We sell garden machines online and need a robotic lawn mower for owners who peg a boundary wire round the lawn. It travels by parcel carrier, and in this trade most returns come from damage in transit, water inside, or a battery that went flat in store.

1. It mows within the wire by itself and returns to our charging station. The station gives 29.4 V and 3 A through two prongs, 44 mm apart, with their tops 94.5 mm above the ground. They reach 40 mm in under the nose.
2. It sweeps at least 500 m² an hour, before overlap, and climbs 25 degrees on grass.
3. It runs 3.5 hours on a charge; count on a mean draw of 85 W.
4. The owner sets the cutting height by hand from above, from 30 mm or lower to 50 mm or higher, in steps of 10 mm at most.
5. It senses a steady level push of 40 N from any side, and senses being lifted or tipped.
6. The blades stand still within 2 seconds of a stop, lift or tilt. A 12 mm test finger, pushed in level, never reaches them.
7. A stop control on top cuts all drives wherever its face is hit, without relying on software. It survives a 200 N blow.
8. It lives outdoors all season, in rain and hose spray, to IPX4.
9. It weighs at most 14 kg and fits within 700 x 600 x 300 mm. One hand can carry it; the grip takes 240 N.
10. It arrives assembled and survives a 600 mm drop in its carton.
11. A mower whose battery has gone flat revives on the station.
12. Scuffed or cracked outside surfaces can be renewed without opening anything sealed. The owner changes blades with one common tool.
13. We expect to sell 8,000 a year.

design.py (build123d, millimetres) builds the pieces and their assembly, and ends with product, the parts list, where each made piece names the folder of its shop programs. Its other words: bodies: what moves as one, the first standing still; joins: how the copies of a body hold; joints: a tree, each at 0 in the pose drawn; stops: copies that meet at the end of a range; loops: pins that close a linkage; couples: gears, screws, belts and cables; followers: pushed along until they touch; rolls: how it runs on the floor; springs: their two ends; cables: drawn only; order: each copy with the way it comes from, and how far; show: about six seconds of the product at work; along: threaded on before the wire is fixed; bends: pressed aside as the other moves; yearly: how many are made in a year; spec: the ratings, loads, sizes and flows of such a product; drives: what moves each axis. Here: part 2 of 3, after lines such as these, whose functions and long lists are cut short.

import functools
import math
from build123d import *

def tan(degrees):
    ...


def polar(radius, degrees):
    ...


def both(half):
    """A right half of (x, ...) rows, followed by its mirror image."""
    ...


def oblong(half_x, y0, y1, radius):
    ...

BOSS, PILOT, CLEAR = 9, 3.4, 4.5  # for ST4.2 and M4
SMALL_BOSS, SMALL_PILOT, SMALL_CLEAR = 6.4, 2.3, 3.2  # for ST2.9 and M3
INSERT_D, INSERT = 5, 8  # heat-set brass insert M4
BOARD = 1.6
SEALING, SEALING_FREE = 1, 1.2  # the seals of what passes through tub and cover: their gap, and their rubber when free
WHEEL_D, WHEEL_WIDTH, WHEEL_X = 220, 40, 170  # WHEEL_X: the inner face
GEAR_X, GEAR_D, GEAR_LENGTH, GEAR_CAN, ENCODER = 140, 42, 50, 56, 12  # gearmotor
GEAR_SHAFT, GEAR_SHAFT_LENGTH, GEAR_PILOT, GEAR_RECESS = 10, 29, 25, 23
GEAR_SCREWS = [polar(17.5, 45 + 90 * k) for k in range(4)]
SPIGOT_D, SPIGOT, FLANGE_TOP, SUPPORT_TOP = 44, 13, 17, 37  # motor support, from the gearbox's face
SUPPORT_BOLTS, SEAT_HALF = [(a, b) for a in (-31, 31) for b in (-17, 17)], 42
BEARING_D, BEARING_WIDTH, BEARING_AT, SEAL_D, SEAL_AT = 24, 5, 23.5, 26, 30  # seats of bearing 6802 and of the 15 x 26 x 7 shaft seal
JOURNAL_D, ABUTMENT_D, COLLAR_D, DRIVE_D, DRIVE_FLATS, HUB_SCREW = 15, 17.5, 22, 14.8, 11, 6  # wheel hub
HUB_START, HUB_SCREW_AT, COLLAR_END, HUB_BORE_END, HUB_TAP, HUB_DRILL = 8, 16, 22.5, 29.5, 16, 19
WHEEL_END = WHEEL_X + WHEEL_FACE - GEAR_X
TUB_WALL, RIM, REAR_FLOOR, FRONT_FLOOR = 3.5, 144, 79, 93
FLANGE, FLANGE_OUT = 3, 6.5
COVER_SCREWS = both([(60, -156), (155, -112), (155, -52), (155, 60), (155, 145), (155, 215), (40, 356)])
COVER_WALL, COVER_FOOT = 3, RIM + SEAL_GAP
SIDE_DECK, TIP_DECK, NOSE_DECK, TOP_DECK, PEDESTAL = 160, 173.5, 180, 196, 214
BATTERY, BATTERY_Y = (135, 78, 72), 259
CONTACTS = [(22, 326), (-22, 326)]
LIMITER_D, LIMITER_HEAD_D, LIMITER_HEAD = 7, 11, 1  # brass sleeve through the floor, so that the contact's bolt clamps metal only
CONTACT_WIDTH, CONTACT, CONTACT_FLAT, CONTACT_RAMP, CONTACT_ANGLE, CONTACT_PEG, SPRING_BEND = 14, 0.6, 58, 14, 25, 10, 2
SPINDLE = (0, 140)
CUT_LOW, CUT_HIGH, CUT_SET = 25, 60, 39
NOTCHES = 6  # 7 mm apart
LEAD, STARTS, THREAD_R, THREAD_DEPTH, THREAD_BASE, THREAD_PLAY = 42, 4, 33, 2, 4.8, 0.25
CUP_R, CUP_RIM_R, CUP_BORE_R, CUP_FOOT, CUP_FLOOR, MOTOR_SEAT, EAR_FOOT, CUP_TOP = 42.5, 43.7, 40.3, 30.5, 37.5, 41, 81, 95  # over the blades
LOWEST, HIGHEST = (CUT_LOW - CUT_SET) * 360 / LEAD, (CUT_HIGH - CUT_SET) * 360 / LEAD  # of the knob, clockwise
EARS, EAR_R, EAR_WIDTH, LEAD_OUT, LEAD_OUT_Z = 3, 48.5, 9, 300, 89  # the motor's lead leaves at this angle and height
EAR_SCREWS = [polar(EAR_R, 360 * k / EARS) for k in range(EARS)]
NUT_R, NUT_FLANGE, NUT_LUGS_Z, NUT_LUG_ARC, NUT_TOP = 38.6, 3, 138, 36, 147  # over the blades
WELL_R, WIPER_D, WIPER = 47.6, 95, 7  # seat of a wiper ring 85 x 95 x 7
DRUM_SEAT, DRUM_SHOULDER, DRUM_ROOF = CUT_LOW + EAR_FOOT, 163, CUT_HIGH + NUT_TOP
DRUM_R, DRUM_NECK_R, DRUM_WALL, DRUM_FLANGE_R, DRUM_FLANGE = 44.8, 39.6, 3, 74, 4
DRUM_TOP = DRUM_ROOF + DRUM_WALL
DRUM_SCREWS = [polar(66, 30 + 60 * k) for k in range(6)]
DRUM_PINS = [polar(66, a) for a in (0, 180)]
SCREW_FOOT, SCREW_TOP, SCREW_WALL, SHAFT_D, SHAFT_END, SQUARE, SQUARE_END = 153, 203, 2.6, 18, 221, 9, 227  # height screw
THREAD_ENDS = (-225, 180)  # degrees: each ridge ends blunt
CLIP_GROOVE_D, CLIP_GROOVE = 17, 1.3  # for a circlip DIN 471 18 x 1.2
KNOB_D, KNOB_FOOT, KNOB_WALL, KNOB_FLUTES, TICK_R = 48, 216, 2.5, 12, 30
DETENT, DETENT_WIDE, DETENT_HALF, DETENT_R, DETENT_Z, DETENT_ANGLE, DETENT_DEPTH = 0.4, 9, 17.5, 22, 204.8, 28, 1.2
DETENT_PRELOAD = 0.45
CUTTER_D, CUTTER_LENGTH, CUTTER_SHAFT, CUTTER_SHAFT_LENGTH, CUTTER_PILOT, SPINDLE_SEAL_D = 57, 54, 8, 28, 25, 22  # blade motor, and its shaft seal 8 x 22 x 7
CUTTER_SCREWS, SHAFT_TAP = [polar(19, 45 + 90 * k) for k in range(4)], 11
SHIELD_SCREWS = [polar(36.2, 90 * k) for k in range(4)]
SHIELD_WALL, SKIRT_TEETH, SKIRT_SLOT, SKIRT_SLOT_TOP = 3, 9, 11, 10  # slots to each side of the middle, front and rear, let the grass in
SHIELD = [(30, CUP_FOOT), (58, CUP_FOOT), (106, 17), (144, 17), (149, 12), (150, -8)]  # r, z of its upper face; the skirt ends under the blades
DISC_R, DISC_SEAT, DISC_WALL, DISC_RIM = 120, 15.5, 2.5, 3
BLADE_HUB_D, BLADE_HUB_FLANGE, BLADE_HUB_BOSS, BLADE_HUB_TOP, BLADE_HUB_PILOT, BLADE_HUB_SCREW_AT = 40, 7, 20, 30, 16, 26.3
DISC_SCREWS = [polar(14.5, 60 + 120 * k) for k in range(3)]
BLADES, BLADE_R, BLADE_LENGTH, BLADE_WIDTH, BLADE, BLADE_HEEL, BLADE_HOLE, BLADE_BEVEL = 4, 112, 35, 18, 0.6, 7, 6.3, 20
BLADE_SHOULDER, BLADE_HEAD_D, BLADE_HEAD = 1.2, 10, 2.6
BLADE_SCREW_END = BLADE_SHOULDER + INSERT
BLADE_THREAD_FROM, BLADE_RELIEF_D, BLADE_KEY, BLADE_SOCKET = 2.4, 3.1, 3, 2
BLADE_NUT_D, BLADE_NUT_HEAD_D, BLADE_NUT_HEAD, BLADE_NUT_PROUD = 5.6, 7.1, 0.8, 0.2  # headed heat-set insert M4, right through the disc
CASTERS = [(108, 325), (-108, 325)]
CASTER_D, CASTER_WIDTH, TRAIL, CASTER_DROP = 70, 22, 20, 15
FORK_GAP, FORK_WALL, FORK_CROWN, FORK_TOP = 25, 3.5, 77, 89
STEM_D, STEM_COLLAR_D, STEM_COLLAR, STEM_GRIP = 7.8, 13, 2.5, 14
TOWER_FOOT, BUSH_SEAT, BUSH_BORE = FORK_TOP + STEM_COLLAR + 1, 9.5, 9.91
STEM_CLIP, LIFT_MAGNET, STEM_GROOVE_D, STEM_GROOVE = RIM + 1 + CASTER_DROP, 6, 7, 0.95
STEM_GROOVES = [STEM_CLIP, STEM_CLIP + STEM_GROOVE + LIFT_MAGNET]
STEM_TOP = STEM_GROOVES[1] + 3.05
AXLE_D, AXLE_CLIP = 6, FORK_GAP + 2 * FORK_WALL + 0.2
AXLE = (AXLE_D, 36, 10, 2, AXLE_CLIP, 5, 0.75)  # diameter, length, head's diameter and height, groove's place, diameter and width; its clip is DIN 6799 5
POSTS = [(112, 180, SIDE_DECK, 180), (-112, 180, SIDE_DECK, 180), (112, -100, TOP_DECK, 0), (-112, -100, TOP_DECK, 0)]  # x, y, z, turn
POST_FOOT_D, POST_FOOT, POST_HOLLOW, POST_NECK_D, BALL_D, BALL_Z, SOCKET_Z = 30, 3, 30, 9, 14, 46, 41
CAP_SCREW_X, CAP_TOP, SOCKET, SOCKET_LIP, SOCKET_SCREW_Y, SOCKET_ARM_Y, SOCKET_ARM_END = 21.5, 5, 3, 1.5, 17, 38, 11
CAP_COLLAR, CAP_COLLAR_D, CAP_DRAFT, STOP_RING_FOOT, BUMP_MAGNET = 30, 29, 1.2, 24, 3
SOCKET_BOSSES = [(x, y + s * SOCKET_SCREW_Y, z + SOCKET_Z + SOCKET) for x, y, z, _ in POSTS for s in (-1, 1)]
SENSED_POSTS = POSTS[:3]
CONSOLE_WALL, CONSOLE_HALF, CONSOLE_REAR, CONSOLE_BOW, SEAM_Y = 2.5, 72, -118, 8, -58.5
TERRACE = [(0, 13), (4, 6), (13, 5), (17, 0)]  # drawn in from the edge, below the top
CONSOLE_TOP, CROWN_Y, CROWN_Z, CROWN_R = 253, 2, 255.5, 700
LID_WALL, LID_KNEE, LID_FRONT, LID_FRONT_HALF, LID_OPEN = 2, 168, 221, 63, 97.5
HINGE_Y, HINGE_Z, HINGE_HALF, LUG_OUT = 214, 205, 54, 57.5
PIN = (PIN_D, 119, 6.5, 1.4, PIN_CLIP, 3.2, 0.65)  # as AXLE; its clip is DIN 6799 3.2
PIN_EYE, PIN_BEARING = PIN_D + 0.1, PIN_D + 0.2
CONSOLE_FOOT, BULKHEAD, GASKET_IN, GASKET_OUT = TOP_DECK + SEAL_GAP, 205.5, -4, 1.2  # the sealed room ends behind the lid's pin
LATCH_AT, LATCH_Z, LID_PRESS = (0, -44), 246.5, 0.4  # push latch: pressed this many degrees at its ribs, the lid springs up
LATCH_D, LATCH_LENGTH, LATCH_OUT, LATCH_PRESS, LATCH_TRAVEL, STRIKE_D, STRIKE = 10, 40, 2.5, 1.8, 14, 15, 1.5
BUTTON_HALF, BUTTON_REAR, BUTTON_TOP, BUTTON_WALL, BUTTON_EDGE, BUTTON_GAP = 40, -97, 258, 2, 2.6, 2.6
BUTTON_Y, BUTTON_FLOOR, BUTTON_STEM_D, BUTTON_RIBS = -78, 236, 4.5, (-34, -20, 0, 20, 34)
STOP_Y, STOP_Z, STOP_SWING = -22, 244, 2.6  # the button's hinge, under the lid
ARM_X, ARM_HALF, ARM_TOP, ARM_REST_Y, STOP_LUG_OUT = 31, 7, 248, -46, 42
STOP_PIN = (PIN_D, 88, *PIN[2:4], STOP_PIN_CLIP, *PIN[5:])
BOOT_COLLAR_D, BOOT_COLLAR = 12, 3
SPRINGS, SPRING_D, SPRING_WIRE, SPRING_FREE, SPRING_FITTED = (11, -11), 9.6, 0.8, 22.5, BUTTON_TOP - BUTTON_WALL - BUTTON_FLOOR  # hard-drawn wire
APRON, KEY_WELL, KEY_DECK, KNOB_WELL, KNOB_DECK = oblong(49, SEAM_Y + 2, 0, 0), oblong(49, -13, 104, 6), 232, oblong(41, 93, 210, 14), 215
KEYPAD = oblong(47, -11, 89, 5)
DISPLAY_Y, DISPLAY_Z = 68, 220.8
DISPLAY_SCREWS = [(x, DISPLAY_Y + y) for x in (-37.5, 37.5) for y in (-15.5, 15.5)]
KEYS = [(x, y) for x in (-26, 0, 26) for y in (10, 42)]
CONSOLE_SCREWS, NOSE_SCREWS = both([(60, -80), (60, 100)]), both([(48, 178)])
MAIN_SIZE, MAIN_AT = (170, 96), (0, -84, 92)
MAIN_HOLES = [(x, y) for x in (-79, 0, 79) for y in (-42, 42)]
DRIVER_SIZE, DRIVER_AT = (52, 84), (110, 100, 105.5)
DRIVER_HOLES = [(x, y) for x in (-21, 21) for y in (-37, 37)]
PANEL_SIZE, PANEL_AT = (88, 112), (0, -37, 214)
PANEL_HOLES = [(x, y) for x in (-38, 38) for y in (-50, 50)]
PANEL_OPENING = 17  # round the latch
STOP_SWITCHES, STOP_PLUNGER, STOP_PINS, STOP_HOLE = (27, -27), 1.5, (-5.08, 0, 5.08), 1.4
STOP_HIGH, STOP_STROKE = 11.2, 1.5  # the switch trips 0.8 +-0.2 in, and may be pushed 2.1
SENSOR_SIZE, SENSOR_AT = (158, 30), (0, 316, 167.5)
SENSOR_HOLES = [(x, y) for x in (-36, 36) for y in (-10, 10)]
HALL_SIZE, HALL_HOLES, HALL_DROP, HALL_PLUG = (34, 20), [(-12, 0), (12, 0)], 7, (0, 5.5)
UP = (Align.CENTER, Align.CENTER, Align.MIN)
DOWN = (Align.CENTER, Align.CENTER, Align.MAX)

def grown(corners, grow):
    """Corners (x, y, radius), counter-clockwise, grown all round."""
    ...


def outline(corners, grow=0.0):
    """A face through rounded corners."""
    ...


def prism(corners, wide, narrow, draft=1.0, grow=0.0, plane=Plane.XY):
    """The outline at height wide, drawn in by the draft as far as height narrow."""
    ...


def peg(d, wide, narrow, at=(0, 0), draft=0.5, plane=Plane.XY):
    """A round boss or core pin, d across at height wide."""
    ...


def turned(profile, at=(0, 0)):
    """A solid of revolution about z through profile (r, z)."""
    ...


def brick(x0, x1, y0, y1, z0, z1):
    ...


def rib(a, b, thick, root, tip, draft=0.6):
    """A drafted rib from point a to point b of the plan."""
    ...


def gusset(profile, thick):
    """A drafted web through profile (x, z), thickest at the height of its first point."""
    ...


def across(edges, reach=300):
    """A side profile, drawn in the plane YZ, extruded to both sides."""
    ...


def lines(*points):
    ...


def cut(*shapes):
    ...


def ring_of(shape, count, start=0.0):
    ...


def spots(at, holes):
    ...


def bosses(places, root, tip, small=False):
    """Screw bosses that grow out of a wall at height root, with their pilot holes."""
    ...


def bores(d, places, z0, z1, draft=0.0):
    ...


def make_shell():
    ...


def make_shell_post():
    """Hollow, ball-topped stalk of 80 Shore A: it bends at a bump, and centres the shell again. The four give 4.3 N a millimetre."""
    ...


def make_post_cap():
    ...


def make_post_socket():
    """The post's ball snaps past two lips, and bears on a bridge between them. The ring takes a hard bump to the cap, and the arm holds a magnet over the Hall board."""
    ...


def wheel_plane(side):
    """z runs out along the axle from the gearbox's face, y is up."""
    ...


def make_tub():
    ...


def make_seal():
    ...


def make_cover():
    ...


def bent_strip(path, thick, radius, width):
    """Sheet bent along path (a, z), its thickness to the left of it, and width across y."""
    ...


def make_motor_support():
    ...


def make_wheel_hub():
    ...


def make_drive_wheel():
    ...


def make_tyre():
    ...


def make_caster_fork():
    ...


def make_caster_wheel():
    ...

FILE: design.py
def make_caster_stem():
    """Its origin is the top of the fork; the end below is knurled."""
    with BuildPart() as stem:
        with Locations((0, 0, -STEM_GRIP)):
            Cylinder(STEM_D / 2, STEM_GRIP + STEM_TOP - FORK_TOP, align=UP)
        chamfer(stem.edges().filter_by(GeomType.CIRCLE), 0.6)
        Cylinder(STEM_COLLAR_D / 2, STEM_COLLAR, align=UP)
        cut(*[Pos(0, 0, z - FORK_TOP) * make_ring(STEM_GROOVE_D, 2 * STEM_D, STEM_GROOVE) for z in STEM_GROOVES])  # for clips DIN 6799 7
    return stem.part


def clevis_pin(d, length, head_d, head, groove_at, groove_d, groove):
    with BuildPart() as pin:
        Cylinder(d / 2, length, align=DOWN)
        chamfer(pin.edges().sort_by(Axis.Z)[0], d / 10)
        Cylinder(head_d / 2, head, align=UP)
        chamfer(pin.edges().sort_by(Axis.Z)[-1], head / 4)
        cut(Pos(0, 0, -groove_at - groove) * make_ring(groove_d, 2 * d, groove))
    return pin.part


def make_caster_axle():
    return clevis_pin(*AXLE)


# ================================================================ cutting unit
def ridge(root, crest, z, start, end):
    """A helical ridge from angle start to angle end. root, crest: radius and height of its section; z: where it crosses the x axis."""
    z += LEAD * start / 360
    section = Face(Wire.make_polygon([(r, 0, z + s * high / 2) for (r, high), s in ((root, -1), (crest, -1), (crest, 1), (root, 1))]))
    path = Edge.make_helix(LEAD, LEAD * (end - start) / 360, THREAD_R, (0, 0, z))
    return Rot(0, 0, start) * Solid.sweep(section, Wire([path]), is_frenet=True)


def thread_at(radius):
    """The radius, and the height of the screw's ridge there; its flanks lean 30 degrees."""
    return radius, THREAD_BASE - 2 * (radius - THREAD_R) * tan(30)


def ear(wide, narrow, draft, grow=0.0):
    """Cup and nut have three; they run in the drum's channels."""
    half = EAR_WIDTH / 2
    return prism([(CUP_BORE_R - 1, -half, 0), (EAR_R + half, -half, half - 0.1), (EAR_R + half, half, half - 0.1), (CUP_BORE_R - 1, half, 0)], wide, narrow, draft, grow)


def lead_slot(inner, width, top, foot):
    return Rot(0, 0, LEAD_OUT) * rib((inner, 0), (DRUM_R + 8, 0), width, top, foot, 2 if top - foot < 20 else 0.6)


def cup_casting():
    """The motor cup as it leaves the die."""
    with BuildPart() as casting:
        add([peg(2 * CUP_RIM_R, EAR_FOOT, end, draft=1) for end in (CUP_FOOT, CUP_TOP)])
        add(ring_of(ear(EAR_FOOT, CUP_TOP, 1.5), EARS))
        cut(peg(2 * CUP_BORE_R, CUP_TOP, MOTOR_SEAT, draft=1.2), peg(2 * CUP_BORE_R - 1.2, CUP_FOOT, CUP_FLOOR, draft=3))
        cut(lead_slot(CUP_BORE_R - 2, 8, CUP_TOP, LEAD_OUT_Z - 4))
        add([peg(29, CUP_FLOOR, CUP_FOOT, draft=2), *[peg(BOSS, CUP_FLOOR, end, at, 2) for at in SHIELD_SCREWS for end in (CUP_FOOT, MOTOR_SEAT + 4)]])
        for turn in (-22, 0, 22):  # fins, in the disc's draught
            add(ring_of(rib((13, 0), (CUP_BORE_R + 0.5, 0), 2.4, CUP_FLOOR + 0.5, CUP_FOOT + 0.5, 2.5), 4, turn))
        bores(PILOT + 0.2, SHIELD_SCREWS, CUP_FOOT, MOTOR_SEAT + 1, 1.5)
        bores(PILOT + 0.2, EAR_SCREWS, CUP_TOP, CUP_TOP - 11.5, 1.5)
        bores(CLEAR, CUTTER_SCREWS, MOTOR_SEAT, CUP_FLOOR)
        pilot = CUTTER_PILOT / 2
        cut(turned([(0, CUP_FOOT), (10.7, CUP_FOOT), (10.4, CUP_FLOOR - 0.3), (8.1, CUP_FLOOR - 0.3), (8, MOTOR_SEAT - 2.1), (pilot + 0.03, MOTOR_SEAT - 2.1), (pilot + 0.12, MOTOR_SEAT), (0, MOTOR_SEAT)]))
    return casting.part


def make_motor_cup():
    """It slides in the wiper ring, and leads the motor's heat out to the air over the disc."""
    with BuildPart() as cup:
        add(cup_casting())
        cut(turned([(CUP_R - 0.7, CUP_FOOT), (CUP_R + 3, CUP_FOOT), (CUP_R + 3, EAR_FOOT), (CUP_R, EAR_FOOT), (CUP_R, CUP_FOOT + 2)]))
        bores(SPINDLE_SEAL_D, [(0, 0)], CUP_FOOT, CUP_FLOOR)
    return cup.part


NUT_BORE = 2 * (THREAD_R + THREAD_DEPTH + THREAD_PLAY)


def make_height_nut():
    """Four lugs in it run between the ridges of the height screw."""
    pitch, half = LEAD / STARTS, NUT_LUG_ARC / 2
    root, crest = [(r, pitch - thread_at(r)[1] - 2 * THREAD_PLAY) for r in (NUT_BORE / 2 + 0.5, THREAD_R + THREAD_PLAY)]
    wedge = [(THREAD_R / 2, 0, 0), (*polar(THREAD_R, -half), 0), (*polar(2 * THREAD_R, -half), 0), (*polar(2 * THREAD_R, half), 0), (*polar(THREAD_R, half), 0)]
    lug = ridge(root, crest, NUT_LUGS_Z, -half - 5, half + 5) & prism(wedge, NUT_LUGS_Z, NUT_LUGS_Z + 7, 2) + prism(wedge, NUT_LUGS_Z, NUT_LUGS_Z - 7, 2)
    with BuildPart() as nut:
        add([peg(2 * NUT_R, CUP_TOP, NUT_TOP, draft=0.6), peg(2 * CUP_R, CUP_TOP, CUP_TOP + NUT_FLANGE, draft=1)])
        add(ring_of(ear(CUP_TOP, CUP_TOP + NUT_FLANGE, 2, -0.4), EARS))
        add(peg(2 * CUP_BORE_R - 0.2, CUP_TOP, CUP_TOP - 2, draft=3) - peg(2 * CUP_BORE_R - 4, CUP_TOP - 2, CUP_TOP, draft=3))  # pilot
        cut(*[peg(NUT_BORE + 2 * abs(end - NUT_LUGS_Z) * tan(0.6), end, NUT_LUGS_Z, draft=0.6) for end in (CUP_TOP, NUT_TOP)])
        add(ring_of(lug, STARTS))
        bores(CLEAR, EAR_SCREWS, CUP_TOP, CUP_TOP + NUT_FLANGE)
    return nut.part


def square(wide, narrow, grow=0.0):
    """The knob's seat; one cut corner clocks the pointer."""
    half = SQUARE / 2
    return prism([(-half, -half, 0), (half, -half, 0), (half, half - 2.5, 0), (half - 2.5, half, 0), (-half, half, 0)], wide, narrow, 0.6, grow)


def screw_hollow():
    inner, under = THREAD_R - SCREW_WALL, SCREW_TOP - 3
    return turned([(0, SCREW_FOOT), (inner + 0.3, SCREW_FOOT), (inner - 0.2, under), (9.6, under), (9.5, DRUM_ROOF - 3), (6.1, DRUM_ROOF - 3), (5.9, SHAFT_END - 3.5), (0, SHAFT_END - 3.5)])


def make_height_screw():
    """It hangs under the drum's roof by its circlip. The detent spring drops into the grooves of its top."""
    zero = CUT_SET + NUT_LUGS_Z + LEAD / STARTS / 2
    start = ridge(thread_at(THREAD_R - 0.5), thread_at(THREAD_R + THREAD_DEPTH), zero, *THREAD_ENDS)
    reach = 2 / tan(DETENT_ANGLE)
    groove = prism([(0, SCREW_TOP - DETENT_DEPTH, 0), (reach, SCREW_TOP - DETENT_DEPTH + 2, 0), (-reach, SCREW_TOP - DETENT_DEPTH + 2, 0)], DETENT_R - 6, DETENT_R + 6, 0, plane=Plane.YZ)
    with BuildPart() as screw:
        add(peg(2 * THREAD_R, SCREW_FOOT, SCREW_TOP, draft=0.2))
        add(ring_of(start & peg(3 * THREAD_R, SCREW_FOOT, SCREW_TOP, draft=0), STARTS))
        cut(*ring_of(groove, NOTCHES))
        add([peg(25, SCREW_TOP, DRUM_ROOF - 0.2, draft=1), peg(SHAFT_D, SCREW_TOP, SHAFT_END, draft=0)])
        chamfer(screw.edges().sort_by(Axis.Z)[-1], 0.6)
        cut(Pos(0, 0, DRUM_TOP - 0.1) * make_ring(CLIP_GROOVE_D, 2 * SHAFT_D, CLIP_GROOVE))
        add(square(SHAFT_END, SQUARE_END))
        cut(screw_hollow())
        bores(SMALL_PILOT, [(0, 0)], SQUARE_END, SQUARE_END - 7.8)
    return screw.part


def knob_body(wall):
    """The knob's outside, or what lies a wall further in."""
    top = SQUARE_END + KNOB_WALL - wall
    with BuildPart() as body:
        add(peg(KNOB_D - 2 * wall - 2 * bool(wall), KNOB_FOOT, top, draft=2))
        if not wall:
            fillet(body.edges().sort_by(Axis.Z)[-1], 1.2)
            cut(*[peg(7, top, KNOB_FOOT, polar(KNOB_D / 2 + 2, 360 * (k + 0.5) / KNOB_FLUTES), 1) for k in range(KNOB_FLUTES)])
    return body.part


def make_height_knob():
    top = SQUARE_END + KNOB_WALL
    with BuildPart() as knob:
        add(knob_body(0))
        add(prism([(-2.5, 1 - KNOB_D / 2, 0), (0, 1 - TICK_R, 0.6), (2.5, 1 - KNOB_D / 2, 0)], KNOB_FOOT, KNOB_FOOT + 3, 2))  # pointer
        cut(knob_body(KNOB_WALL))
        add(prism(oblong(7, -7, 7, 2.5), SQUARE_END, SHAFT_END + 0.3, 1))
        cut(square(SHAFT_END, SQUARE_END, 0.08))
        bores(SMALL_CLEAR, [(0, 0)], SQUARE_END, top)
    return knob.part


@functools.cache
def drum_body(wall):
    """The drum's outside, or what lies a wall further in. Its origin is on the spindle, at the drum's seat."""
    out = DRUM_WALL - wall
    shoulder, top = DRUM_SHOULDER - DRUM_SEAT + out, DRUM_ROOF - DRUM_SEAT + out
    r, neck = DRUM_R + out, DRUM_NECK_R + out
    bell = turned([(0, 0), (r, 0), (r - shoulder * tan(0.6), shoulder), (neck, shoulder), (neck - (top - shoulder) * tan(0.6), top), (0, top)])
    return bell + ring_of(ear(0, shoulder, 0.55, out + 0.65), EARS)


def drum_slot():
    """The motor's lead and its plug pass here."""
    return lead_slot(DRUM_NECK_R + DRUM_WALL + 0.2, 12, DRUM_SHOULDER + DRUM_WALL - DRUM_SEAT, DRUM_FLANGE)


def make_height_drum():
    roof, leaf, spigot = DRUM_ROOF - DRUM_SEAT, DETENT_Z + DETENT - DRUM_SEAT, FRONT_FLOOR + TUB_WALL + WIPER - DRUM_SEAT
    pocket = [(DETENT_R + a * DETENT_WIDE / 2, b * DETENT_HALF, 0) for a, b in ((-1, -1), (1, -1), (1, 1), (-1, 1))]
    with BuildPart() as drum:
        add(drum_body(0))
        add(peg(2 * DRUM_FLANGE_R, 0, DRUM_FLANGE, draft=1))
        add(ring_of(gusset([(DRUM_R, 1), (DRUM_FLANGE_R - 13, 1), (DRUM_FLANGE_R - 14, 8), (DRUM_R + 1, 44), (DRUM_R, 44)], 2.6), 12, 15))
        cut(drum_body(DRUM_WALL), drum_slot())
        add(peg(2 * WELL_R - 0.1, 0, spigot, draft=3) - peg(2 * DRUM_R + 0.2, spigot, 0, draft=2.3) - ring_of(ear(spigot, 0, 2, 0.74), EARS))  # it holds the wiper ring down
        add(prism(pocket, roof, SCREW_TOP + 0.6 - DRUM_SEAT, 2, 1.7) - prism(pocket, SCREW_TOP - DRUM_SEAT, roof, 2, 0.35))  # frame of the detent spring
        add([rib((DETENT_R - 5.2, s * (DETENT_HALF - 1)), (DETENT_R + 5.2, s * (DETENT_HALF - 1)), 3, roof, leaf, 2) for s in (1, -1)])
        bores(CLEAR, DRUM_SCREWS, 0, DRUM_FLANGE)
        bores(4.1, DRUM_PINS, 0, DRUM_FLANGE)
        bores(SHAFT_D + 0.3, [(0, 0)], roof, roof + DRUM_WALL)
    return drum.part


DETENT_NOSE = DETENT_Z - (SCREW_TOP - DETENT_DEPTH) + DETENT_PRELOAD  # it is drawn free, a little into the groove, on which it presses
DETENT_PATH = both([(DETENT_HALF, 0), (DETENT_NOSE / tan(DETENT_ANGLE), 0), (0, -DETENT_NOSE)])[::-1]


def make_detent_spring():
    """Its ends lie loose on two ribs and slide there; between two grooves it presses with 20 N, at 700 MPa."""
    with BuildPart() as spring:
        add(bent_strip(DETENT_PATH, DETENT, SPRING_BEND, DETENT_WIDE))
    return spring.part


def skirt_slots():
    rim, foot = SHIELD[-1]
    slot = rib((rim - 4.6, 0), (rim + 3, 0), SKIRT_SLOT, foot, SKIRT_SLOT_TOP, 2)
    return [Rot(0, 0, end + 7 * k) * slot for end in (90, 270) for k in range(-SKIRT_TEETH, SKIRT_TEETH + 1)]


def make_blade_shield():
    """It keeps clippings and stones off the tub, and its skirt rings the blades: closed at the sides, and a comb that no finger passes at front and rear."""
    flat, (r0, z0), (r1, z1), (rim, foot) = SHIELD[:3], *SHIELD[3:]
    under = [*[(r - 0.3 * bool(k), z - SHIELD_WALL) for k, (r, z) in enumerate(flat)], (r0 - 1.2, z0 - SHIELD_WALL), (r1 - SHIELD_WALL, z1 - 1.2), (rim - SHIELD_WALL, foot)]
    with BuildPart() as shield:
        with BuildSketch(Plane.XZ):
            Polygon(*under, *SHIELD[::-1], align=None)
        revolve(axis=Axis.Z)
        cut(*skirt_slots())
        add(turned([(CUP_R - 0.1, CUP_FOOT - 1), (CUP_R + 2.2, CUP_FOOT - 1), (CUP_R + 2.1, CUP_FOOT + 1.5), (CUP_R + 0.1, CUP_FOOT + 1.5)]))  # pilot
        bores(CLEAR, SHIELD_SCREWS, CUP_FOOT - SHIELD_WALL, CUP_FOOT)
    return shield.part


def make_blade_hub():
    flange, foot = DISC_SEAT + BLADE_HUB_FLANGE, DISC_SEAT - DISC_WALL
    with BuildPart() as hub:
        with BuildSketch(Plane.XZ):
            Polygon(
                (CUTTER_SHAFT / 2, foot), (BLADE_HUB_PILOT / 2 - 0.5, foot), (BLADE_HUB_PILOT / 2, foot + 0.5), (BLADE_HUB_PILOT / 2, DISC_SEAT), (BLADE_HUB_D / 2, DISC_SEAT),
                (BLADE_HUB_D / 2, flange - 0.5), (BLADE_HUB_D / 2 - 0.5, flange), (BLADE_HUB_BOSS / 2, flange), (BLADE_HUB_BOSS / 2, BLADE_HUB_TOP - 0.5), (BLADE_HUB_BOSS / 2 - 0.5, BLADE_HUB_TOP),
                (CUTTER_SHAFT / 2 + 0.5, BLADE_HUB_TOP), (CUTTER_SHAFT / 2, BLADE_HUB_TOP - 0.5), align=None)
        revolve(axis=Axis.Z)
        bores(4, DISC_SCREWS, DISC_SEAT, flange)
        cut(peg(5, 0, BLADE_HUB_BOSS, (0, BLADE_HUB_SCREW_AT), 0, Plane.YZ))  # M5 set screw
    return hub.part


DISC_UNDER = [(BLADE_HUB_PILOT / 2 + 0.1, DISC_SEAT - DISC_WALL), (32, DISC_SEAT - DISC_WALL), (78, DISC_RIM), (DISC_R, DISC_RIM)]
PIVOTS = [polar(BLADE_R, 360 * k / BLADES) for k in range(BLADES)]


def make_blade_disc():
    foot, top = BLADE_SHOULDER + BLADE_NUT_PROUD, BLADE_SCREW_END - BLADE_NUT_HEAD
    with BuildPart() as disc:
        with BuildSketch(Plane.XZ):
            Polygon(*DISC_UNDER, *[(r - 0.1 * (r == DISC_R), z + DISC_WALL) for r, z in DISC_UNDER[::-1]], align=None)
        revolve(axis=Axis.Z)
        for at in PIVOTS:
            add([peg(12.4, DISC_RIM + 1, foot, at, 5), peg(11.6, DISC_RIM + 1, top, at, 2)])
        bores(BLADE_NUT_D, PIVOTS, top, foot)  # the insert hangs on its head
        bores(CLEAR, DISC_SCREWS, DISC_SEAT - DISC_WALL, DISC_SEAT)
    return disc.part


def make_blade():
    with BuildPart() as blade:
        with BuildSketch(Plane.YZ.offset(-BLADE_HEEL)):
            Trapezoid(BLADE_WIDTH, BLADE, BLADE_BEVEL, align=(Align.CENTER, Align.MIN))
        extrude(amount=BLADE_LENGTH)
        Hole(BLADE_HOLE / 2)
    return blade.part


BLADE_SCREW_HEAD = [(3, -BLADE_SHOULDER), (3, 0), (BLADE_HEAD_D / 2, 0), (BLADE_HEAD_D / 2, BLADE_HEAD - 1), (BLADE_HEAD_D / 2 - 1, BLADE_HEAD), (0, BLADE_HEAD)]


def make_blade_screw():
    """M4 shoulder screw; the blade swings on its shoulder, between its head and the disc. The shoulder tightens on the brass insert, and clamps no plastic."""
    relief = [(2, -BLADE_THREAD_FROM), (BLADE_RELIEF_D / 2, -BLADE_THREAD_FROM), (BLADE_RELIEF_D / 2, -BLADE_SHOULDER)]
    with BuildPart() as screw:
        add(turned([(0, -BLADE_SCREW_END), (2, -BLADE_SCREW_END), *relief, *BLADE_SCREW_HEAD]))
        with BuildSketch(Plane.XY.offset(BLADE_HEAD)):
            RegularPolygon(BLADE_KEY / 2, 6, major_radius=False)
        extrude(amount=-BLADE_SOCKET, mode=Mode.SUBTRACT)
    return screw.part


# ================================================================ console
def crown(y, below=0.0):
    """Height of the lid's arc, or of an arc below it."""
    return CROWN_Z - CROWN_R + math.sqrt((CROWN_R - below) ** 2 - (y - CROWN_Y) ** 2)


def arched(section):
    """A section (x, depth below the crown), swept along the lid's arc."""
    axis = Axis((0, CROWN_Y, CROWN_Z - CROWN_R), (-1, 0, 0))
    return Solid.revolve(Face(Wire.make_polygon([(x, CROWN_Y, CROWN_Z - below) for x, below in section])).rotate(axis, -13), 35, axis)


def tail_plan(inset, front):
    half, rear = CONSOLE_HALF - inset, CONSOLE_REAR + inset
    return [(0, rear - CONSOLE_BOW * 1.5, 200 - 2 * inset), (half, rear, 7), (half, front, 0), (-half, front, 0), (-half, rear, 7)]


def button_plan(front):
    return both([(BUTTON_HALF, BUTTON_REAR, 8), (BUTTON_HALF, front, 3.5)])


def console_plan(front):
    """At the console's foot."""
    back, side, _, _, _ = tail_plan(0, 0)
    nose = HINGE_HALF - 0.7
    plan = both([back, side, (CONSOLE_HALF, LID_KNEE - 8, 20), (nose, HINGE_Y - 23, 10), (nose, front, 0)])
    return grown(plan, (CONSOLE_TOP - TERRACE[0][1] - CONSOLE_FOOT) * tan(1))


@functools.cache
def console_body(wall):
    """The console's outside, or what lies a wall further in."""
    rim = arched([(-80, 13.4 + wall), (-80, 90), (80, 90), (80, 13.4 + wall)]).rotate(Axis((0, HINGE_Y, HINGE_Z), (1, 0, 0)), 0.8 * LID_PRESS)  # with room to press the lid
    edge = CONSOLE_TOP - TERRACE[0][1]
    with BuildPart() as body:
        add(prism(console_plan(HINGE_Y + 4), CONSOLE_FOOT, edge + 4, 1, -wall))
        add(rim + prism(oblong(90, CONSOLE_REAR - 20, SEAM_Y - wall, 0), CONSOLE_FOOT, edge - wall, 0), mode=Mode.INTERSECT)
        steps = [Pos(0, 0, CONSOLE_TOP - below - wall) * outline(tail_plan(inset + wall + 0.5, SEAM_Y - wall - (13 - below) * 0.03)) for inset, below in TERRACE]
        add(Solid.make_loft([step.outer_wire() for step in steps], ruled=True))
        cut(prism(button_plan(SEAM_Y + 6), CONSOLE_TOP + 1, BUTTON_FLOOR - wall, 2, BUTTON_GAP + wall))
        cut(prism(oblong(90, SEAM_Y + 1.2, SEAM_Y + 6, 0), CONSOLE_TOP + 1, BUTTON_FLOOR - wall, 1, 0.8 + wall))  # gutter: it drains the button's well and the lid's seam to both sides
        for well, deck in ((APRON, BUTTON_FLOOR), (KEY_WELL, KEY_DECK), (KNOB_WELL, KNOB_DECK)):
            cut(prism(well, CONSOLE_TOP, deck - wall, 2, 0.8 + wall))
    return body.part


def stop_drop(y):
    """How far the stop button sinks there."""
    return polar(STOP_Y - y, STOP_SWING)[1]


PANEL_SCREWS = spots(PANEL_AT, PANEL_HOLES)
BUTTON_SKIRT = BUTTON_FLOOR + stop_drop(BUTTON_REAR)
ARM_RESTS, ARM_REST_Z = [(s * ARM_X, ARM_REST_Y) for s in (1, -1)], BUTTON_SKIRT + BUTTON_WALL
STEMS = [(x, BUTTON_Y) for x in STOP_SWITCHES]


def spring_seats(root, tip):
    half = SPRING_D / 2 - SPRING_WIRE - 0.4
    return [Pos(x, BUTTON_Y) * web for x in SPRINGS for web in (rib((-half, 0), (half, 0), 1.4, root, tip, 2), rib((0, -half), (0, half), 1.4, root, tip, 2))]


def make_console():
    deck, floor = KEY_DECK - CONSOLE_WALL, BUTTON_FLOOR - CONSOLE_WALL
    with BuildPart() as console:
        add(console_body(0))
        cut(console_body(CONSOLE_WALL))
        add(rib((-60, BULKHEAD - 0.8), (60, BULKHEAD - 0.8), 2.8, KNOB_DECK, CONSOLE_FOOT) & console_body(CONSOLE_WALL / 2))
        for (x, y), foot in [*[(p, PEDESTAL) for p in CONSOLE_SCREWS], *[(p, TOP_DECK) for p in NOSE_SCREWS]]:
            roof = CONSOLE_TOP - 7 if y < SEAM_Y else crown(y, 15.6)
            add(peg(BOSS, roof, foot, (x, y)))
            bores(PILOT + 0.1, [(x, y)], foot, roof - 2, 0.6)
        for x, y in PANEL_SCREWS:
            bosses([(x, y)], floor if y < SEAM_Y else deck, PANEL_AT[2] + BOARD, True)
        add([peg(5.4, deck + 1, DISPLAY_Z + BOARD, at) for at in DISPLAY_SCREWS])
        bores(1.7, DISPLAY_SCREWS, DISPLAY_Z + BOARD, deck)
        cut(prism(oblong(33, DISPLAY_Y - 9, DISPLAY_Y + 9, 1), deck, KEY_DECK, 0), prism(oblong(35.2, DISPLAY_Y - 11.2, DISPLAY_Y + 11.2, 1), KEY_DECK - 1, KEY_DECK, 0))
        cut(brick(12, 32, 25, 28, deck, KEY_DECK))  # slot for the keypad's tail
        add([peg(BOOT_COLLAR_D, BUTTON_FLOOR, BUTTON_FLOOR + BOOT_COLLAR, at, 0.6) for at in STEMS] + spring_seats(BUTTON_FLOOR, BUTTON_FLOOR + 4))
        bores(BOOT_COLLAR_D - 4, STEMS, BUTTON_FLOOR + BOOT_COLLAR, floor, 0.6)
        add(rib((-18, SEAM_Y - 1.7), (18, SEAM_Y - 1.7), 2, BUTTON_FLOOR, BUTTON_SKIRT - stop_drop(SEAM_Y - 2.6)))  # a slammed button lands on this and on its rear edge
        add([peg(SMALL_BOSS, BUTTON_FLOOR - 1, end, at) for at in ARM_RESTS for end in (ARM_REST_Z, ARM_REST_Z - 11)])
        bores(SMALL_PILOT, ARM_RESTS, ARM_REST_Z, ARM_REST_Z - 9.4)
        for s in (1, -1):
            inner = ARM_X + ARM_HALF + 0.3
            add(rib((s * (inner + STOP_LUG_OUT) / 2, STOP_Y - 6), (s * (inner + STOP_LUG_OUT) / 2, STOP_Y + 6), STOP_LUG_OUT - inner, BUTTON_FLOOR, ARM_TOP + 0.5))
        add([peg(LATCH_D + 5, BUTTON_FLOOR - 1, end, LATCH_AT, 0.6) for end in (LATCH_Z, LATCH_Z - LATCH_LENGTH - 3)])
        bores(LATCH_D, [LATCH_AT], LATCH_Z, LATCH_Z - LATCH_LENGTH - 1)
        add(peg(SHAFT_D + 11, KNOB_DECK, KNOB_FOOT, SPINDLE, 5))  # the V-ring runs on this
        bores(SHAFT_D + 2, [SPINDLE], KNOB_FOOT, KNOB_DECK - CONSOLE_WALL, 0.6)
        for k in range(NOTCHES):  # the higher the cut, the longer its tick
            cut(Pos(*SPINDLE) * Rot(0, 0, -90 - LOWEST - 360 * k / NOTCHES) * rib((TICK_R, 0), (TICK_R + 3 + k, 0), 1.4, KNOB_DECK, KNOB_DECK - 0.4, 5))
        cut(peg(PIN_BEARING, -60, 60, (HINGE_Y, HINGE_Z), 0, Plane.YZ), peg(PIN_EYE, -45, 45, (STOP_Y, STOP_Z), 0, Plane.YZ))
    return console.part


@functools.cache
def lid_body(wall):
    """The lid's outside, or what lies a wall further in."""
    half = [(CONSOLE_HALF - inset - wall * (0.3 if k else 1.1), below + wall * (1.1 if k else 0)) for k, (inset, below) in enumerate(TERRACE)]
    rim = TERRACE[0][1]
    skirt = [(half[0][0] + 0.5, rim + 0.8)] if wall else [half[0], (CONSOLE_HALF - 0.03, rim - 1.2)]
    plan = both([(CONSOLE_HALF + 2, SEAM_Y + 0.6 - 3 * wall, 0), (CONSOLE_HALF + 2, LID_KNEE - 6, 20), (LID_FRONT_HALF + 0.8, LID_FRONT + 0.8, 3)])
    with BuildPart() as body:
        add(arched(both([*skirt, *half[1:]])))
        add(prism(plan, 200, 260, 1, -wall), mode=Mode.INTERSECT)
        step = [(LID_FRONT - 27, 0), (LID_FRONT - 20, 3.5), (LID_FRONT + 3, 3.5)]
        cut(across(lines((step[0][0] - 5, 245), *[(y, crown(y, below + wall - 0.3)) for y, below in step], (step[2][0], 245), (step[0][0] - 5, 245))))
    return body.part


def lid_notch():
    """The gap in the lid's front wall that swings over the console's nose."""
    return prism(oblong(HINGE_HALF + 0.5, HINGE_Y, LID_FRONT + 3, 0), HINGE_Z, crown(LID_FRONT, 5.4), 1)


def make_lid():
    lug = [(HINGE_Y - 5, HINGE_Z - 5, 4.8), (HINGE_Y + 5, HINGE_Z - 5, 4.8), (HINGE_Y + 6.5, crown(HINGE_Y + 6.5, 4.6), 0), (HINGE_Y - 7, crown(HINGE_Y - 7, 5), 0)]
    grip = both([(25, SEAM_Y - 2, 0), (16, SEAM_Y + 23, 3)])
    with BuildPart() as lid:
        add(lid_body(0))
        cut(lid_body(LID_WALL))
        cut(lid_notch())
        cut(prism(grip, CROWN_Z, CONSOLE_TOP - 3, 5) - arched([(-40, 0.6), (-40, 9), (40, 9), (40, 0.6)]))  # the patch to press, with three ribs
        for k, half in enumerate((14, 12, 10)):
            y = SEAM_Y + 7 + 5 * k
            add(prism(oblong(half, y - 1.1, y + 1.1, 1), crown(y, 1), crown(y) + 0.2, 5))
        for s in (1, -1):
            add(prism(lug, s * (HINGE_HALF + 0.5), s * LUG_OUT, 0, plane=Plane.YZ))
        cut(peg(PIN_EYE, -59, 59, (HINGE_Y, HINGE_Z), 0, Plane.YZ))
        add(peg(STRIKE_D + 1.5, crown(LATCH_AT[1], 1.6), LATCH_Z + LATCH_OUT + STRIKE, LATCH_AT, 5))  # seat of the latch's strike
    return lid.part


def make_lid_pin():
    return clevis_pin(*PIN)


STOP_FREE = PANEL_AT[2] + BOARD + STOP_HIGH  # top of the microswitches' plungers


def make_stop_button():
    """Two arms hinge it on one pin, so that it sinks squarely wherever it is hit; a stem near each end presses a switch."""
    roof = BUTTON_TOP - BUTTON_WALL
    with BuildPart() as button:
        add(prism(button_plan(SEAM_Y - 0.6), BUTTON_SKIRT, BUTTON_TOP, 1))
        fillet(button.edges().group_by(Axis.Z)[-1], BUTTON_EDGE)
        for s in (1, -1):
            add(Pos(s * ARM_X, 0) * prism(oblong(ARM_HALF, SEAM_Y - 4, STOP_Y + 5, 1), BUTTON_SKIRT, ARM_TOP, 1))
            cut(Pos(s * ARM_X, 0) * prism(oblong(ARM_HALF - BUTTON_WALL, SEAM_Y, STOP_Y + 3.5, 0), ARM_TOP, ARM_REST_Z, 1))
        cut(prism(button_plan(SEAM_Y - 0.6), BUTTON_SKIRT, roof, 1, -BUTTON_WALL))
        bores(SMALL_BOSS + 1, ARM_RESTS, BUTTON_SKIRT, ARM_REST_Z)
        cut(peg(PIN_BEARING, -45, 45, (STOP_Y, STOP_Z), 0, Plane.YZ))
        add([peg(BUTTON_STEM_D, roof, STOP_FREE + stop_drop(BUTTON_Y) - STOP_STROKE, at) for at in STEMS] + spring_seats(roof, roof - 4))
        add([rib((x, BUTTON_REAR + 1.4), (x, SEAM_Y - 2), 1.3, roof, roof - 10) for x in BUTTON_RIBS])  # they carry a slammed hand to the skirt
        add([rib((x - 7, y), (x + 7, y), 1.3, roof, roof - 7) for x, y in STEMS])
    return button.part


def make_stop_pin():
    return clevis_pin(*STOP_PIN)


BOOT_INSIDE = [(BOOT_COLLAR_D / 2 - 0.4, 0), (BOOT_COLLAR_D / 2 - 0.45, BOOT_COLLAR + 0.3), (BUTTON_STEM_D / 2 - 0.2, 6.4), (BUTTON_STEM_D / 2 - 0.25, 8)]

def make_stop_boot():
    """Silicone of 40 Shore A, stretched over the console's collar and the button's stem."""
    with BuildPart() as boot:
        with BuildSketch(Plane.XZ):
            Polygon(*[(r + 1, z + 0.45 * (0 < z < 8)) for r, z in BOOT_INSIDE], *BOOT_INSIDE[::-1], align=None)
        revolve(axis=Axis.Z)
    return boot.part


# ================================================================ boards
def board(size, holes):
    with BuildPart() as bare:
        with BuildSketch():
            RectangleRounded(*size, 2)
            with Locations(*holes):
                Circle(SMALL_CLEAR / 2, mode=Mode.SUBTRACT)
        extrude(amount=BOARD)
    return bare.part


def make_main_board():
    return board(MAIN_SIZE, MAIN_HOLES)


def make_blade_board():
    return board(DRIVER_SIZE, DRIVER_HOLES)


def make_display_board():
    with BuildPart() as bare:
        add(board(PANEL_SIZE, PANEL_HOLES))
        bores(STOP_HOLE, [(x, BUTTON_Y - PANEL_AT[1] + STOP_PLUNGER + y) for x in STOP_SWITCHES for y in STOP_PINS], 0, BOARD)
        bores(PANEL_OPENING, [(LATCH_AT[0], LATCH_AT[1] - PANEL_AT[1])], 0, BOARD)
    return bare.part


def make_sensor_board():
    return board(SENSOR_SIZE, SENSOR_HOLES)


def make_hall_board():
    return board(HALL_SIZE, HALL_HOLES)


# ================================================================ bought parts
def screw(d, length, head_d, head, tip, key=0.0):
    """Head above z = 0, with a hexagon socket for that key, or else a cross recess."""
    with BuildPart() as part:
        add(turned([(0, -length), (tip[0] / 2, -length), (d / 2, tip[1] - length), (d / 2, 0), (head_d / 2, 0), (head_d / 2, head * 0.5), (head_d * (0.47 if key and d < 6 else 0.32), head), (0, head)]))
        with BuildSketch(Plane.XY.offset(head)):
            if key:
                RegularPolygon(key / 2, 6, major_radius=False)
            else:
                Rectangle(d, d / 5)
                Rectangle(d / 5, d)
        extrude(amount=-head * 0.55, mode=Mode.SUBTRACT)
    return part.part


def make_tapping_screw(d, length):
    return screw(d, length, 1.9 * d, 0.83 * d, (0.2 * d, 0.8 * d))


def make_pan_screw(d, length):
    return screw(d, length, {3: 5.6, 4: 8}[d], {3: 2.4, 4: 3.1}[d], (0.77 * d, 0.12 * d))


def make_cap_screw(length):
    return screw(4, length, 7, 4, (3.1, 0.48), 3)


def make_wheel_screw():
    return screw(6, 16, 10.5, 3.3, (4.8, 0.6), 4)


def make_set_screw(d, length):
    with BuildPart() as part:
        add(turned([(0, -length), (d / 2 - 0.6, -length), (d / 2, 0.6 - length), (d / 2, 0), (0, 0)]))
        with BuildSketch():
            RegularPolygon(d / 4, 6, major_radius=False)
        extrude(amount=-0.39 * length, mode=Mode.SUBTRACT)
    return part.part


def make_nut(d, flats, high, collar=0.0):
    with BuildPart() as nut:
        with BuildSketch():
            RegularPolygon(flats / 2, 6, major_radius=False)
        extrude(amount=high)
        if collar:
            Cylinder(flats * 0.46, high + collar, align=UP)
        Hole(d / 2)
    return nut.part


def make_ring(bore, outside, high):
    with BuildPart() as ring:
        Cylinder(outside / 2, high, align=UP)
        if bore:
            Hole(bore / 2)
    return ring.part


def make_sealing_washer(bore, outside):
    """Drawn free, about the gap from z = 0 up that squeezes it."""
    with BuildPart() as washer:
        with Locations((0, 0, SEALING / 2)):
            Cylinder(outside / 2, SEALING_FREE)
        Hole(bore / 2)
    return washer.part


def make_clip(groove, outside, thick):
    with BuildPart() as clip:
        add(make_ring(groove, outside, thick))
        cut(brick(0, outside, -0.42 * groove, 0.42 * groove, 0, 1))
    return clip.part


def make_o_ring(bore, cord):
    with BuildPart() as ring:
        Torus((bore + cord) / 2, cord / 2)
    return ring.part


def make_shaft_seal(shaft, outside):
    a, b = shaft / 2, outside / 2
    return turned([(a, 1.5), (a + 1.2, 0.8), (a + 1.8, 5.4), (b - 1.4, 5.4), (b - 1.4, 0), (b, 0), (b, 7), (a + 0.8, 7), (a, 2.5)])


def make_bush():
    """Drawn as fitted; it is sold up to 0.15 oversize, and stays captive between the stem's collar and clip."""
    return turned([(4.02, -1), (7.5, -1), (7.5, 0), (5, 0), (5, 9), (4.02, 9)])


def make_wiper():
    """Drawn free; its lip looks down."""
    a, b = CUP_R, WIPER_D / 2 + 0.2
    return turned([(a - 0.2, 0.3), (a + 0.8, 0), (a + 1.8, 3), (a + 2.6, 3), (a + 2.8, 0), (b, 0), (b, WIPER), (a + 0.5, WIPER), (a + 0.5, 3)])


def make_v_ring():
    """Drawn free; its lip presses on z = 0."""
    r = SHAFT_D / 2 - 0.15
    return turned([(r, 1.4), (r + 3.7, -0.3), (r + 4, 0.3), (r + 1.4, 1.8), (r + 4, 1.8), (r + 3, 4.4), (r, 4.4)])


def make_circlip():
    r = CLIP_GROOVE_D / 2
    with BuildPart() as clip:
        with BuildSketch():
            with Locations((0, 0.5)):
                Circle(r + 1.9)
            with Locations((0, -r)):
                Rectangle(11.6, 7.8)
            Circle(r + 3.9, mode=Mode.INTERSECT)
            Circle(r, mode=Mode.SUBTRACT)
            Rectangle(3.6, 2 * r, align=(Align.CENTER, Align.MAX), mode=Mode.SUBTRACT)
            with Locations((3.8, -r - 1.2), (-3.8, -r - 1.2)):
                Circle(1, mode=Mode.SUBTRACT)
        extrude(amount=1.2)
    return clip.part


def make_insert():
    return turned([(2, -INSERT), (INSERT_D / 2, -INSERT), (INSERT_D / 2, 0), (2, 0)])


def make_blade_nut():
    r, head = BLADE_NUT_D / 2, BLADE_NUT_HEAD_D / 2
    return turned([(2, -INSERT), (r, -INSERT), (r, -BLADE_NUT_HEAD), (head, -BLADE_NUT_HEAD), (head, 0), (2, 0)])


def make_limiter():
    return turned([(2.2, -TUB_WALL), (LIMITER_D / 2, -TUB_WALL), (LIMITER_D / 2, 0), (LIMITER_HEAD_D / 2, 0), (LIMITER_HEAD_D / 2, LIMITER_HEAD), (2.2, LIMITER_HEAD)])


def make_latch_barrel():
    r = LATCH_D / 2
    with BuildPart() as barrel:
        add(turned([(0, -LATCH_LENGTH), (r - 1, -LATCH_LENGTH), (r - 0.15, 0.8 - LATCH_LENGTH), (r - 0.15, 0), (r + 1.25, 0), (r + 1.25, 0.6), (3.35, 0.6), (3.35, 2 - LATCH_LENGTH), (0, 2 - LATCH_LENGTH)]))
        add(ring_of(brick(r - 0.4, r + 0.02, -0.4, 0.4, -26, -2), 4))  # ribs, drawn as the hole crushes them
    return barrel.part


def make_latch_plunger():
    with BuildPart() as plunger:
        add(peg(6.5, LATCH_OUT, LATCH_OUT - 2 * LATCH_TRAVEL, draft=0))
        chamfer(plunger.edges().sort_by(Axis.Z)[-1], 0.4)
    return plunger.part


def make_ring_terminal(bore):
    with BuildPart() as tag:
        add(make_ring(bore, 2 * bore - 1, 0.8))
        add([brick(bore / 2 + 0.5, bore + 3, -1.6, 1.6, 0, 0.8), peg(4, bore + 2, bore + 9, (0, 2), 0, Plane.YZ)])
    return tag.part


GEAR_END = GEAR_LENGTH + GEAR_CAN + ENCODER


def make_gearmotor():
    """Gearbox, motor and encoder behind z = 0, with a keyed six-way socket."""
    r = GEAR_D / 2
    with BuildPart() as motor:
        add(turned([(0, -GEAR_END), (r - 2, -GEAR_END), (r - 2, ENCODER - GEAR_END), (r - 0.2, ENCODER - GEAR_END + 1), (r - 0.2, -GEAR_LENGTH), (r, -GEAR_LENGTH), (r, -0.4), (r - 0.4, 0),
                    (GEAR_PILOT / 2, 0), (GEAR_PILOT / 2, 2.5), (GEAR_SHAFT / 2 + 0.1, 2.5), (GEAR_SHAFT / 2 + 0.1, -12), (0, -12)]))
        bores(4, GEAR_SCREWS, 0, -10)
        cut(brick(-8, 8, r - 9, r, 3 - GEAR_END, 9 - GEAR_END))
    return motor.part


def flatted_shaft(d, z0, z1, flat_from):
    with BuildPart() as shaft:
        add(peg(d - 0.02, z0, z1, draft=0))
        chamfer(shaft.edges().filter_by(GeomType.CIRCLE), 0.4)
        cut(brick(d / 2 - 1, d, -d, d, flat_from, z1))
    return shaft.part


def make_gearmotor_shaft():
    return flatted_shaft(GEAR_SHAFT, -12, GEAR_SHAFT_LENGTH, GEAR_SHAFT_LENGTH - 19)


def make_blade_motor():
    r = CUTTER_D / 2
    with BuildPart() as motor:
        add(turned([(0, 20), (CUTTER_SHAFT / 2 + 0.1, 20), (CUTTER_SHAFT / 2 + 0.1, -2), (CUTTER_PILOT / 2, -2), (CUTTER_PILOT / 2, 0), (r, 0), (r, 8), (r - 0.5, 8), (r - 0.5, CUTTER_LENGTH - 8),
                    (r, CUTTER_LENGTH - 8), (r, CUTTER_LENGTH - 1.5), (r - 1.5, CUTTER_LENGTH), (0, CUTTER_LENGTH)]))
        bores(4, CUTTER_SCREWS, 0, 8)
    return motor.part


def make_blade_motor_shaft():
    with BuildPart() as shaft:
        add(flatted_shaft(CUTTER_SHAFT, 20, -CUTTER_SHAFT_LENGTH, -11.5))
        bores(4, [(0, 0)], -CUTTER_SHAFT_LENGTH, SHAFT_TAP - CUTTER_SHAFT_LENGTH)
    return shaft.part


def make_battery():
    with BuildPart() as pack:
        Box(*BATTERY, align=UP)
        fillet(pack.edges(), 4)
        add(brick(-BATTERY[0] / 2 - 5, -BATTERY[0] / 2 + 1, -26, -14, 24, 46))  # keyed socket
    return pack.part


def make_main_switch():
    """Its front looks along +z."""
    with BuildPart() as switch:
        add(turned([(0, -17), (10, -17), (10, -12), (11, -12), (11, 0), (13, 0), (12.5, 2.2), (9.6, 2.2), (8, 4.5), (0, 5.5)]))
        add([brick(-3.15, 3.15, y - 0.4, y + 0.4, -25, -16) for y in (-3.5, 3.5)])
    return switch.part


def make_vent():
    return turned([(0, -10), (6, -10), (6, 0), (8.5, 0), (8.5, 4), (6.5, 6), (0, 6)])


def make_stop_switch():
    """It stands on z = 0, along y; the origin is over its middle terminal."""
    with BuildPart() as case:
        Box(5.3, 13.3, 7, align=UP)
        add(peg(4.2, 7, 9, (0, -STOP_PLUNGER), 10))  # boot
        bores(1.8, [(0, -STOP_PLUNGER)], 9, 3.8)
        add([brick(-0.6, 0.6, y - 0.25, y + 0.25, -3.5, 0) for y in STOP_PINS])
    return case.part


def make_stop_plunger():
    with BuildPart() as plunger:
        add(peg(1.7, 6, STOP_HIGH, (0, -STOP_PLUNGER), 0))
    return plunger.part


def make_display():
    with BuildPart() as lcd:
        Box(80, 36, BOARD, align=UP)
        Box(71, 24, BOARD + 7, align=UP)
        bores(2.6, [(x, y - DISPLAY_Y) for x, y in DISPLAY_SCREWS], 0, BOARD)
    return lcd.part


def make_display_glass():
    with BuildPart() as glass:
        add(prism(oblong(35.1, -11.1, 11.1, 1), 0, 1, 0))
    return glass.part


def make_keypad():
    with BuildPart() as pad:
        add(prism(KEYPAD, 0, 0.6, 0))
        cut(prism(oblong(32, DISPLAY_Y - 8, DISPLAY_Y + 8, 1), 0, 0.6, 0))
        add([peg(17, 0.6, 1.2, at, 60) for at in KEYS])
    return pad.part


# ================================================================ assembly
SIDES = (1, -1)  # right, left
FLIP = Rot(180, 0, 0)
AXLES = [wheel_plane(s).location for s in SIDES]
CUTTER = Pos(*SPINDLE, CUT_SET)
DRUM = Pos(*SPINDLE, DRUM_SEAT)
HINGE = Pos(LUG_OUT + 0.05, HINGE_Y, HINGE_Z) * Rot(0, 90, 0)
STOP_HINGE = Pos(STOP_LUG_OUT + 0.05, STOP_Y, STOP_Z) * Rot(0, 90, 0)
LATCH = Pos(*LATCH_AT, LATCH_Z)
SHAFT_FOOT = CUTTER * Pos(0, 0, MOTOR_SEAT - CUTTER_SHAFT_LENGTH) * FLIP
PIVOT_PLACES = [CUTTER * Rot(0, 0, 360 * k / BLADES) * Pos(BLADE_R, 0, 0) for k in range(BLADES)]
CASTER_AXLES = [Pos(x + FORK_GAP / 2 + FORK_WALL, y - TRAIL, CASTER_D / 2) * Rot(0, 90, 0) for x, y in CASTERS]
SOCKETS = [Pos(x, y, z + SOCKET_Z) * Rot(0, 0, turn) for x, y, z, turn in POSTS]
BUMP_MAGNETS = [socket * Pos(0, SOCKET_ARM_Y, SOCKET_ARM_END - SOCKET_Z - BUMP_MAGNET) for socket in SOCKETS[:len(SENSED_POSTS)]]
STOP_PLACES = [Pos(x, BUTTON_Y + STOP_PLUNGER, PANEL_AT[2] + BOARD) for x in STOP_SWITCHES]
FLOOR_TOP, ROOF, TAG_TURN = FRONT_FLOOR + TUB_WALL, TOP_DECK - COVER_WALL, 210
TAG_Z = FLOOR_TOP + LIMITER_HEAD + SEALING


def make_stop_spring():
    return make_ring(SPRING_D - 2 * SPRING_WIRE, SPRING_D, SPRING_FITTED)


def at(places, z, turn=Location()):
    return [Pos(p[0], p[1], z) * turn for p in places]


def put(part, places):
    return [place * part for place in places]


def on_axles(*places):
    return [axle * place for axle in AXLES for place in places]


BONDED_SEALS = [  # the steel ring carries the clamp, and its rubber lip seals
    *on_axles(*at(GEAR_SCREWS, SUPPORT_TOP)), *[CUTTER * place for place in at(CUTTER_SCREWS, CUP_FLOOR - SEALING)], *at(CONTACTS, TAG_Z - SEALING)]

if __name__ == "__main__":
    st42, st29 = make_tapping_screw(4.2, 13), make_tapping_screw(2.9, 9.5)
    assembly = Compound(children=[
        make_tub(),  # Tub-1
        Pos(0, 0, RIM) * make_seal(),  # Seal-1
        make_cover(),  # Cover-1
        *put(st42, at(COVER_SCREWS, COVER_FOOT + FLANGE)),  # Cover screw
        make_shell(),  # Shell-1
        *put(make_shell_post(), [Pos(*p[:3]) for p in POSTS]),  # Shell post
        *put(make_post_cap(), [Pos(*p[:3]) for p in POSTS]),  # Post cap
        *put(st29, [Pos(x + s * CAP_SCREW_X, y, z + 2.6) for x, y, z, _ in POSTS for s in SIDES]),  # Cap screw
        *put(make_post_socket(), SOCKETS),  # Post socket
        *put(st42, [Pos(x, y, z - SOCKET) * FLIP for x, y, z in SOCKET_BOSSES]),  # Socket screw
        *put(make_ring(3.2, 12, BUMP_MAGNET), BUMP_MAGNETS),  # Bump magnet
        *put(st29, [place * FLIP for place in BUMP_MAGNETS]),  # Magnet screw
        *put(make_motor_support(), AXLES),  # Motor support
        *put(make_o_ring(46, 2), on_axles(Pos(0, 0, SPIGOT + 0.75))),  # Support O-ring
        *put(make_ring(19.5, BEARING_D, BEARING_WIDTH), on_axles(Pos(0, 0, BEARING_AT))),  # Wheel bearing outer
        *put(make_ring(JOURNAL_D, 17.9, BEARING_WIDTH), on_axles(Pos(0, 0, BEARING_AT))),  # Wheel bearing inner
        *put(make_shaft_seal(JOURNAL_D, SEAL_D), on_axles(Pos(0, 0, SEAL_AT))),  # Wheel seal
        *put(make_gearmotor(), AXLES),  # Gearmotor
        *put(make_gearmotor_shaft(), AXLES),  # Gearmotor shaft
        *put(make_ring(5.4, 7, SEALING), BONDED_SEALS),  # Seal ring
        *put(make_sealing_washer(3.8, 5.4), BONDED_SEALS),  # Seal lip
        *put(make_cap_screw(45), on_axles(*at(GEAR_SCREWS, SUPPORT_TOP + SEALING))),  # Gearmotor screw
        *put(make_cap_screw(12), on_axles(*at(SUPPORT_BOLTS, FLANGE_TOP))),  # Support bolt
        *put(make_insert(), on_axles(*at(SUPPORT_BOLTS, SPIGOT))),  # Support insert
        *put(make_wheel_hub(), AXLES),  # Wheel hub
        *put(make_set_screw(HUB_SCREW, 6), on_axles(Pos(GEAR_SHAFT / 2 + 5, 0, HUB_SCREW_AT) * Rot(0, 90, 0))),  # Set screw
        *put(make_drive_wheel(), on_axles(Pos(0, 0, WHEEL_X - GEAR_X))),  # Drive wheel
        *put(make_tyre(), on_axles(Pos(0, 0, WHEEL_X - GEAR_X))),  # Tyre
        *put(make_ring(6.4, 18, 1.6), on_axles(Pos(0, 0, WHEEL_END))),  # Wheel washer
        *put(make_wheel_screw(), on_axles(Pos(0, 0, WHEEL_END + 1.6))),  # Wheel screw
        *put(make_bush(), at(CASTERS, TOWER_FOOT) + at(CASTERS, RIM, FLIP)),  # Caster bush
        *put(make_caster_fork(), at(CASTERS, 0)),  # Caster fork
        *put(make_caster_stem(), at(CASTERS, FORK_TOP)),  # Caster stem
        *put(make_clip(STEM_GROOVE_D, 14, 0.9), [place for z in STEM_GROOVES for place in at(CASTERS, z + 0.02)]),  # Stem clip
        *put(make_ring(8, 20, LIFT_MAGNET), at(CASTERS, STEM_CLIP + STEM_GROOVE - 0.02)),  # Lift magnet
        *put(make_caster_wheel(), [axle * Pos(0, 0, -FORK_GAP / 2 - FORK_WALL) for axle in CASTER_AXLES]),  # Caster wheel
        *put(make_caster_axle(), CASTER_AXLES),  # Caster axle
        *put(make_clip(5, 11, 0.7), [axle * Pos(0, 0, -AXLE_CLIP - 0.72) for axle in CASTER_AXLES]),  # Axle clip
        DRUM * make_height_drum(),  # Height drum-1
        Pos(*SPINDLE, FLOOR_TOP) * make_wiper(),  # Wiper ring-1
        *put(st42, at(spots(SPINDLE, DRUM_SCREWS), DRUM_SEAT + DRUM_FLANGE)),  # Drum screw
        Pos(*SPINDLE) * make_height_screw(),  # Height screw-1
        Pos(*SPINDLE, DRUM_TOP) * make_circlip(),  # Height clip-1
        Pos(*SPINDLE, KNOB_FOOT) * make_v_ring(),  # Knob seal-1
        Pos(*SPINDLE) * make_height_knob(),  # Height knob-1
        Pos(*SPINDLE, SQUARE_END + KNOB_WALL) * st29,  # Knob screw-1
        Pos(*SPINDLE, DETENT_Z) * Pos(DETENT_R, 0) * Rot(0, 0, 90) * make_detent_spring(),  # Detent spring-1
        CUTTER * make_height_nut(),  # Height nut-1
        *put(st42, [CUTTER * place for place in at(EAR_SCREWS, CUP_TOP + NUT_FLANGE)]),  # Ear screw
        CUTTER * make_motor_cup(),  # Motor cup-1
        CUTTER * Pos(0, 0, CUP_FLOOR) * FLIP * make_shaft_seal(CUTTER_SHAFT, SPINDLE_SEAL_D),  # Spindle seal-1
        CUTTER * Pos(0, 0, MOTOR_SEAT) * make_blade_motor(),  # Blade motor-1
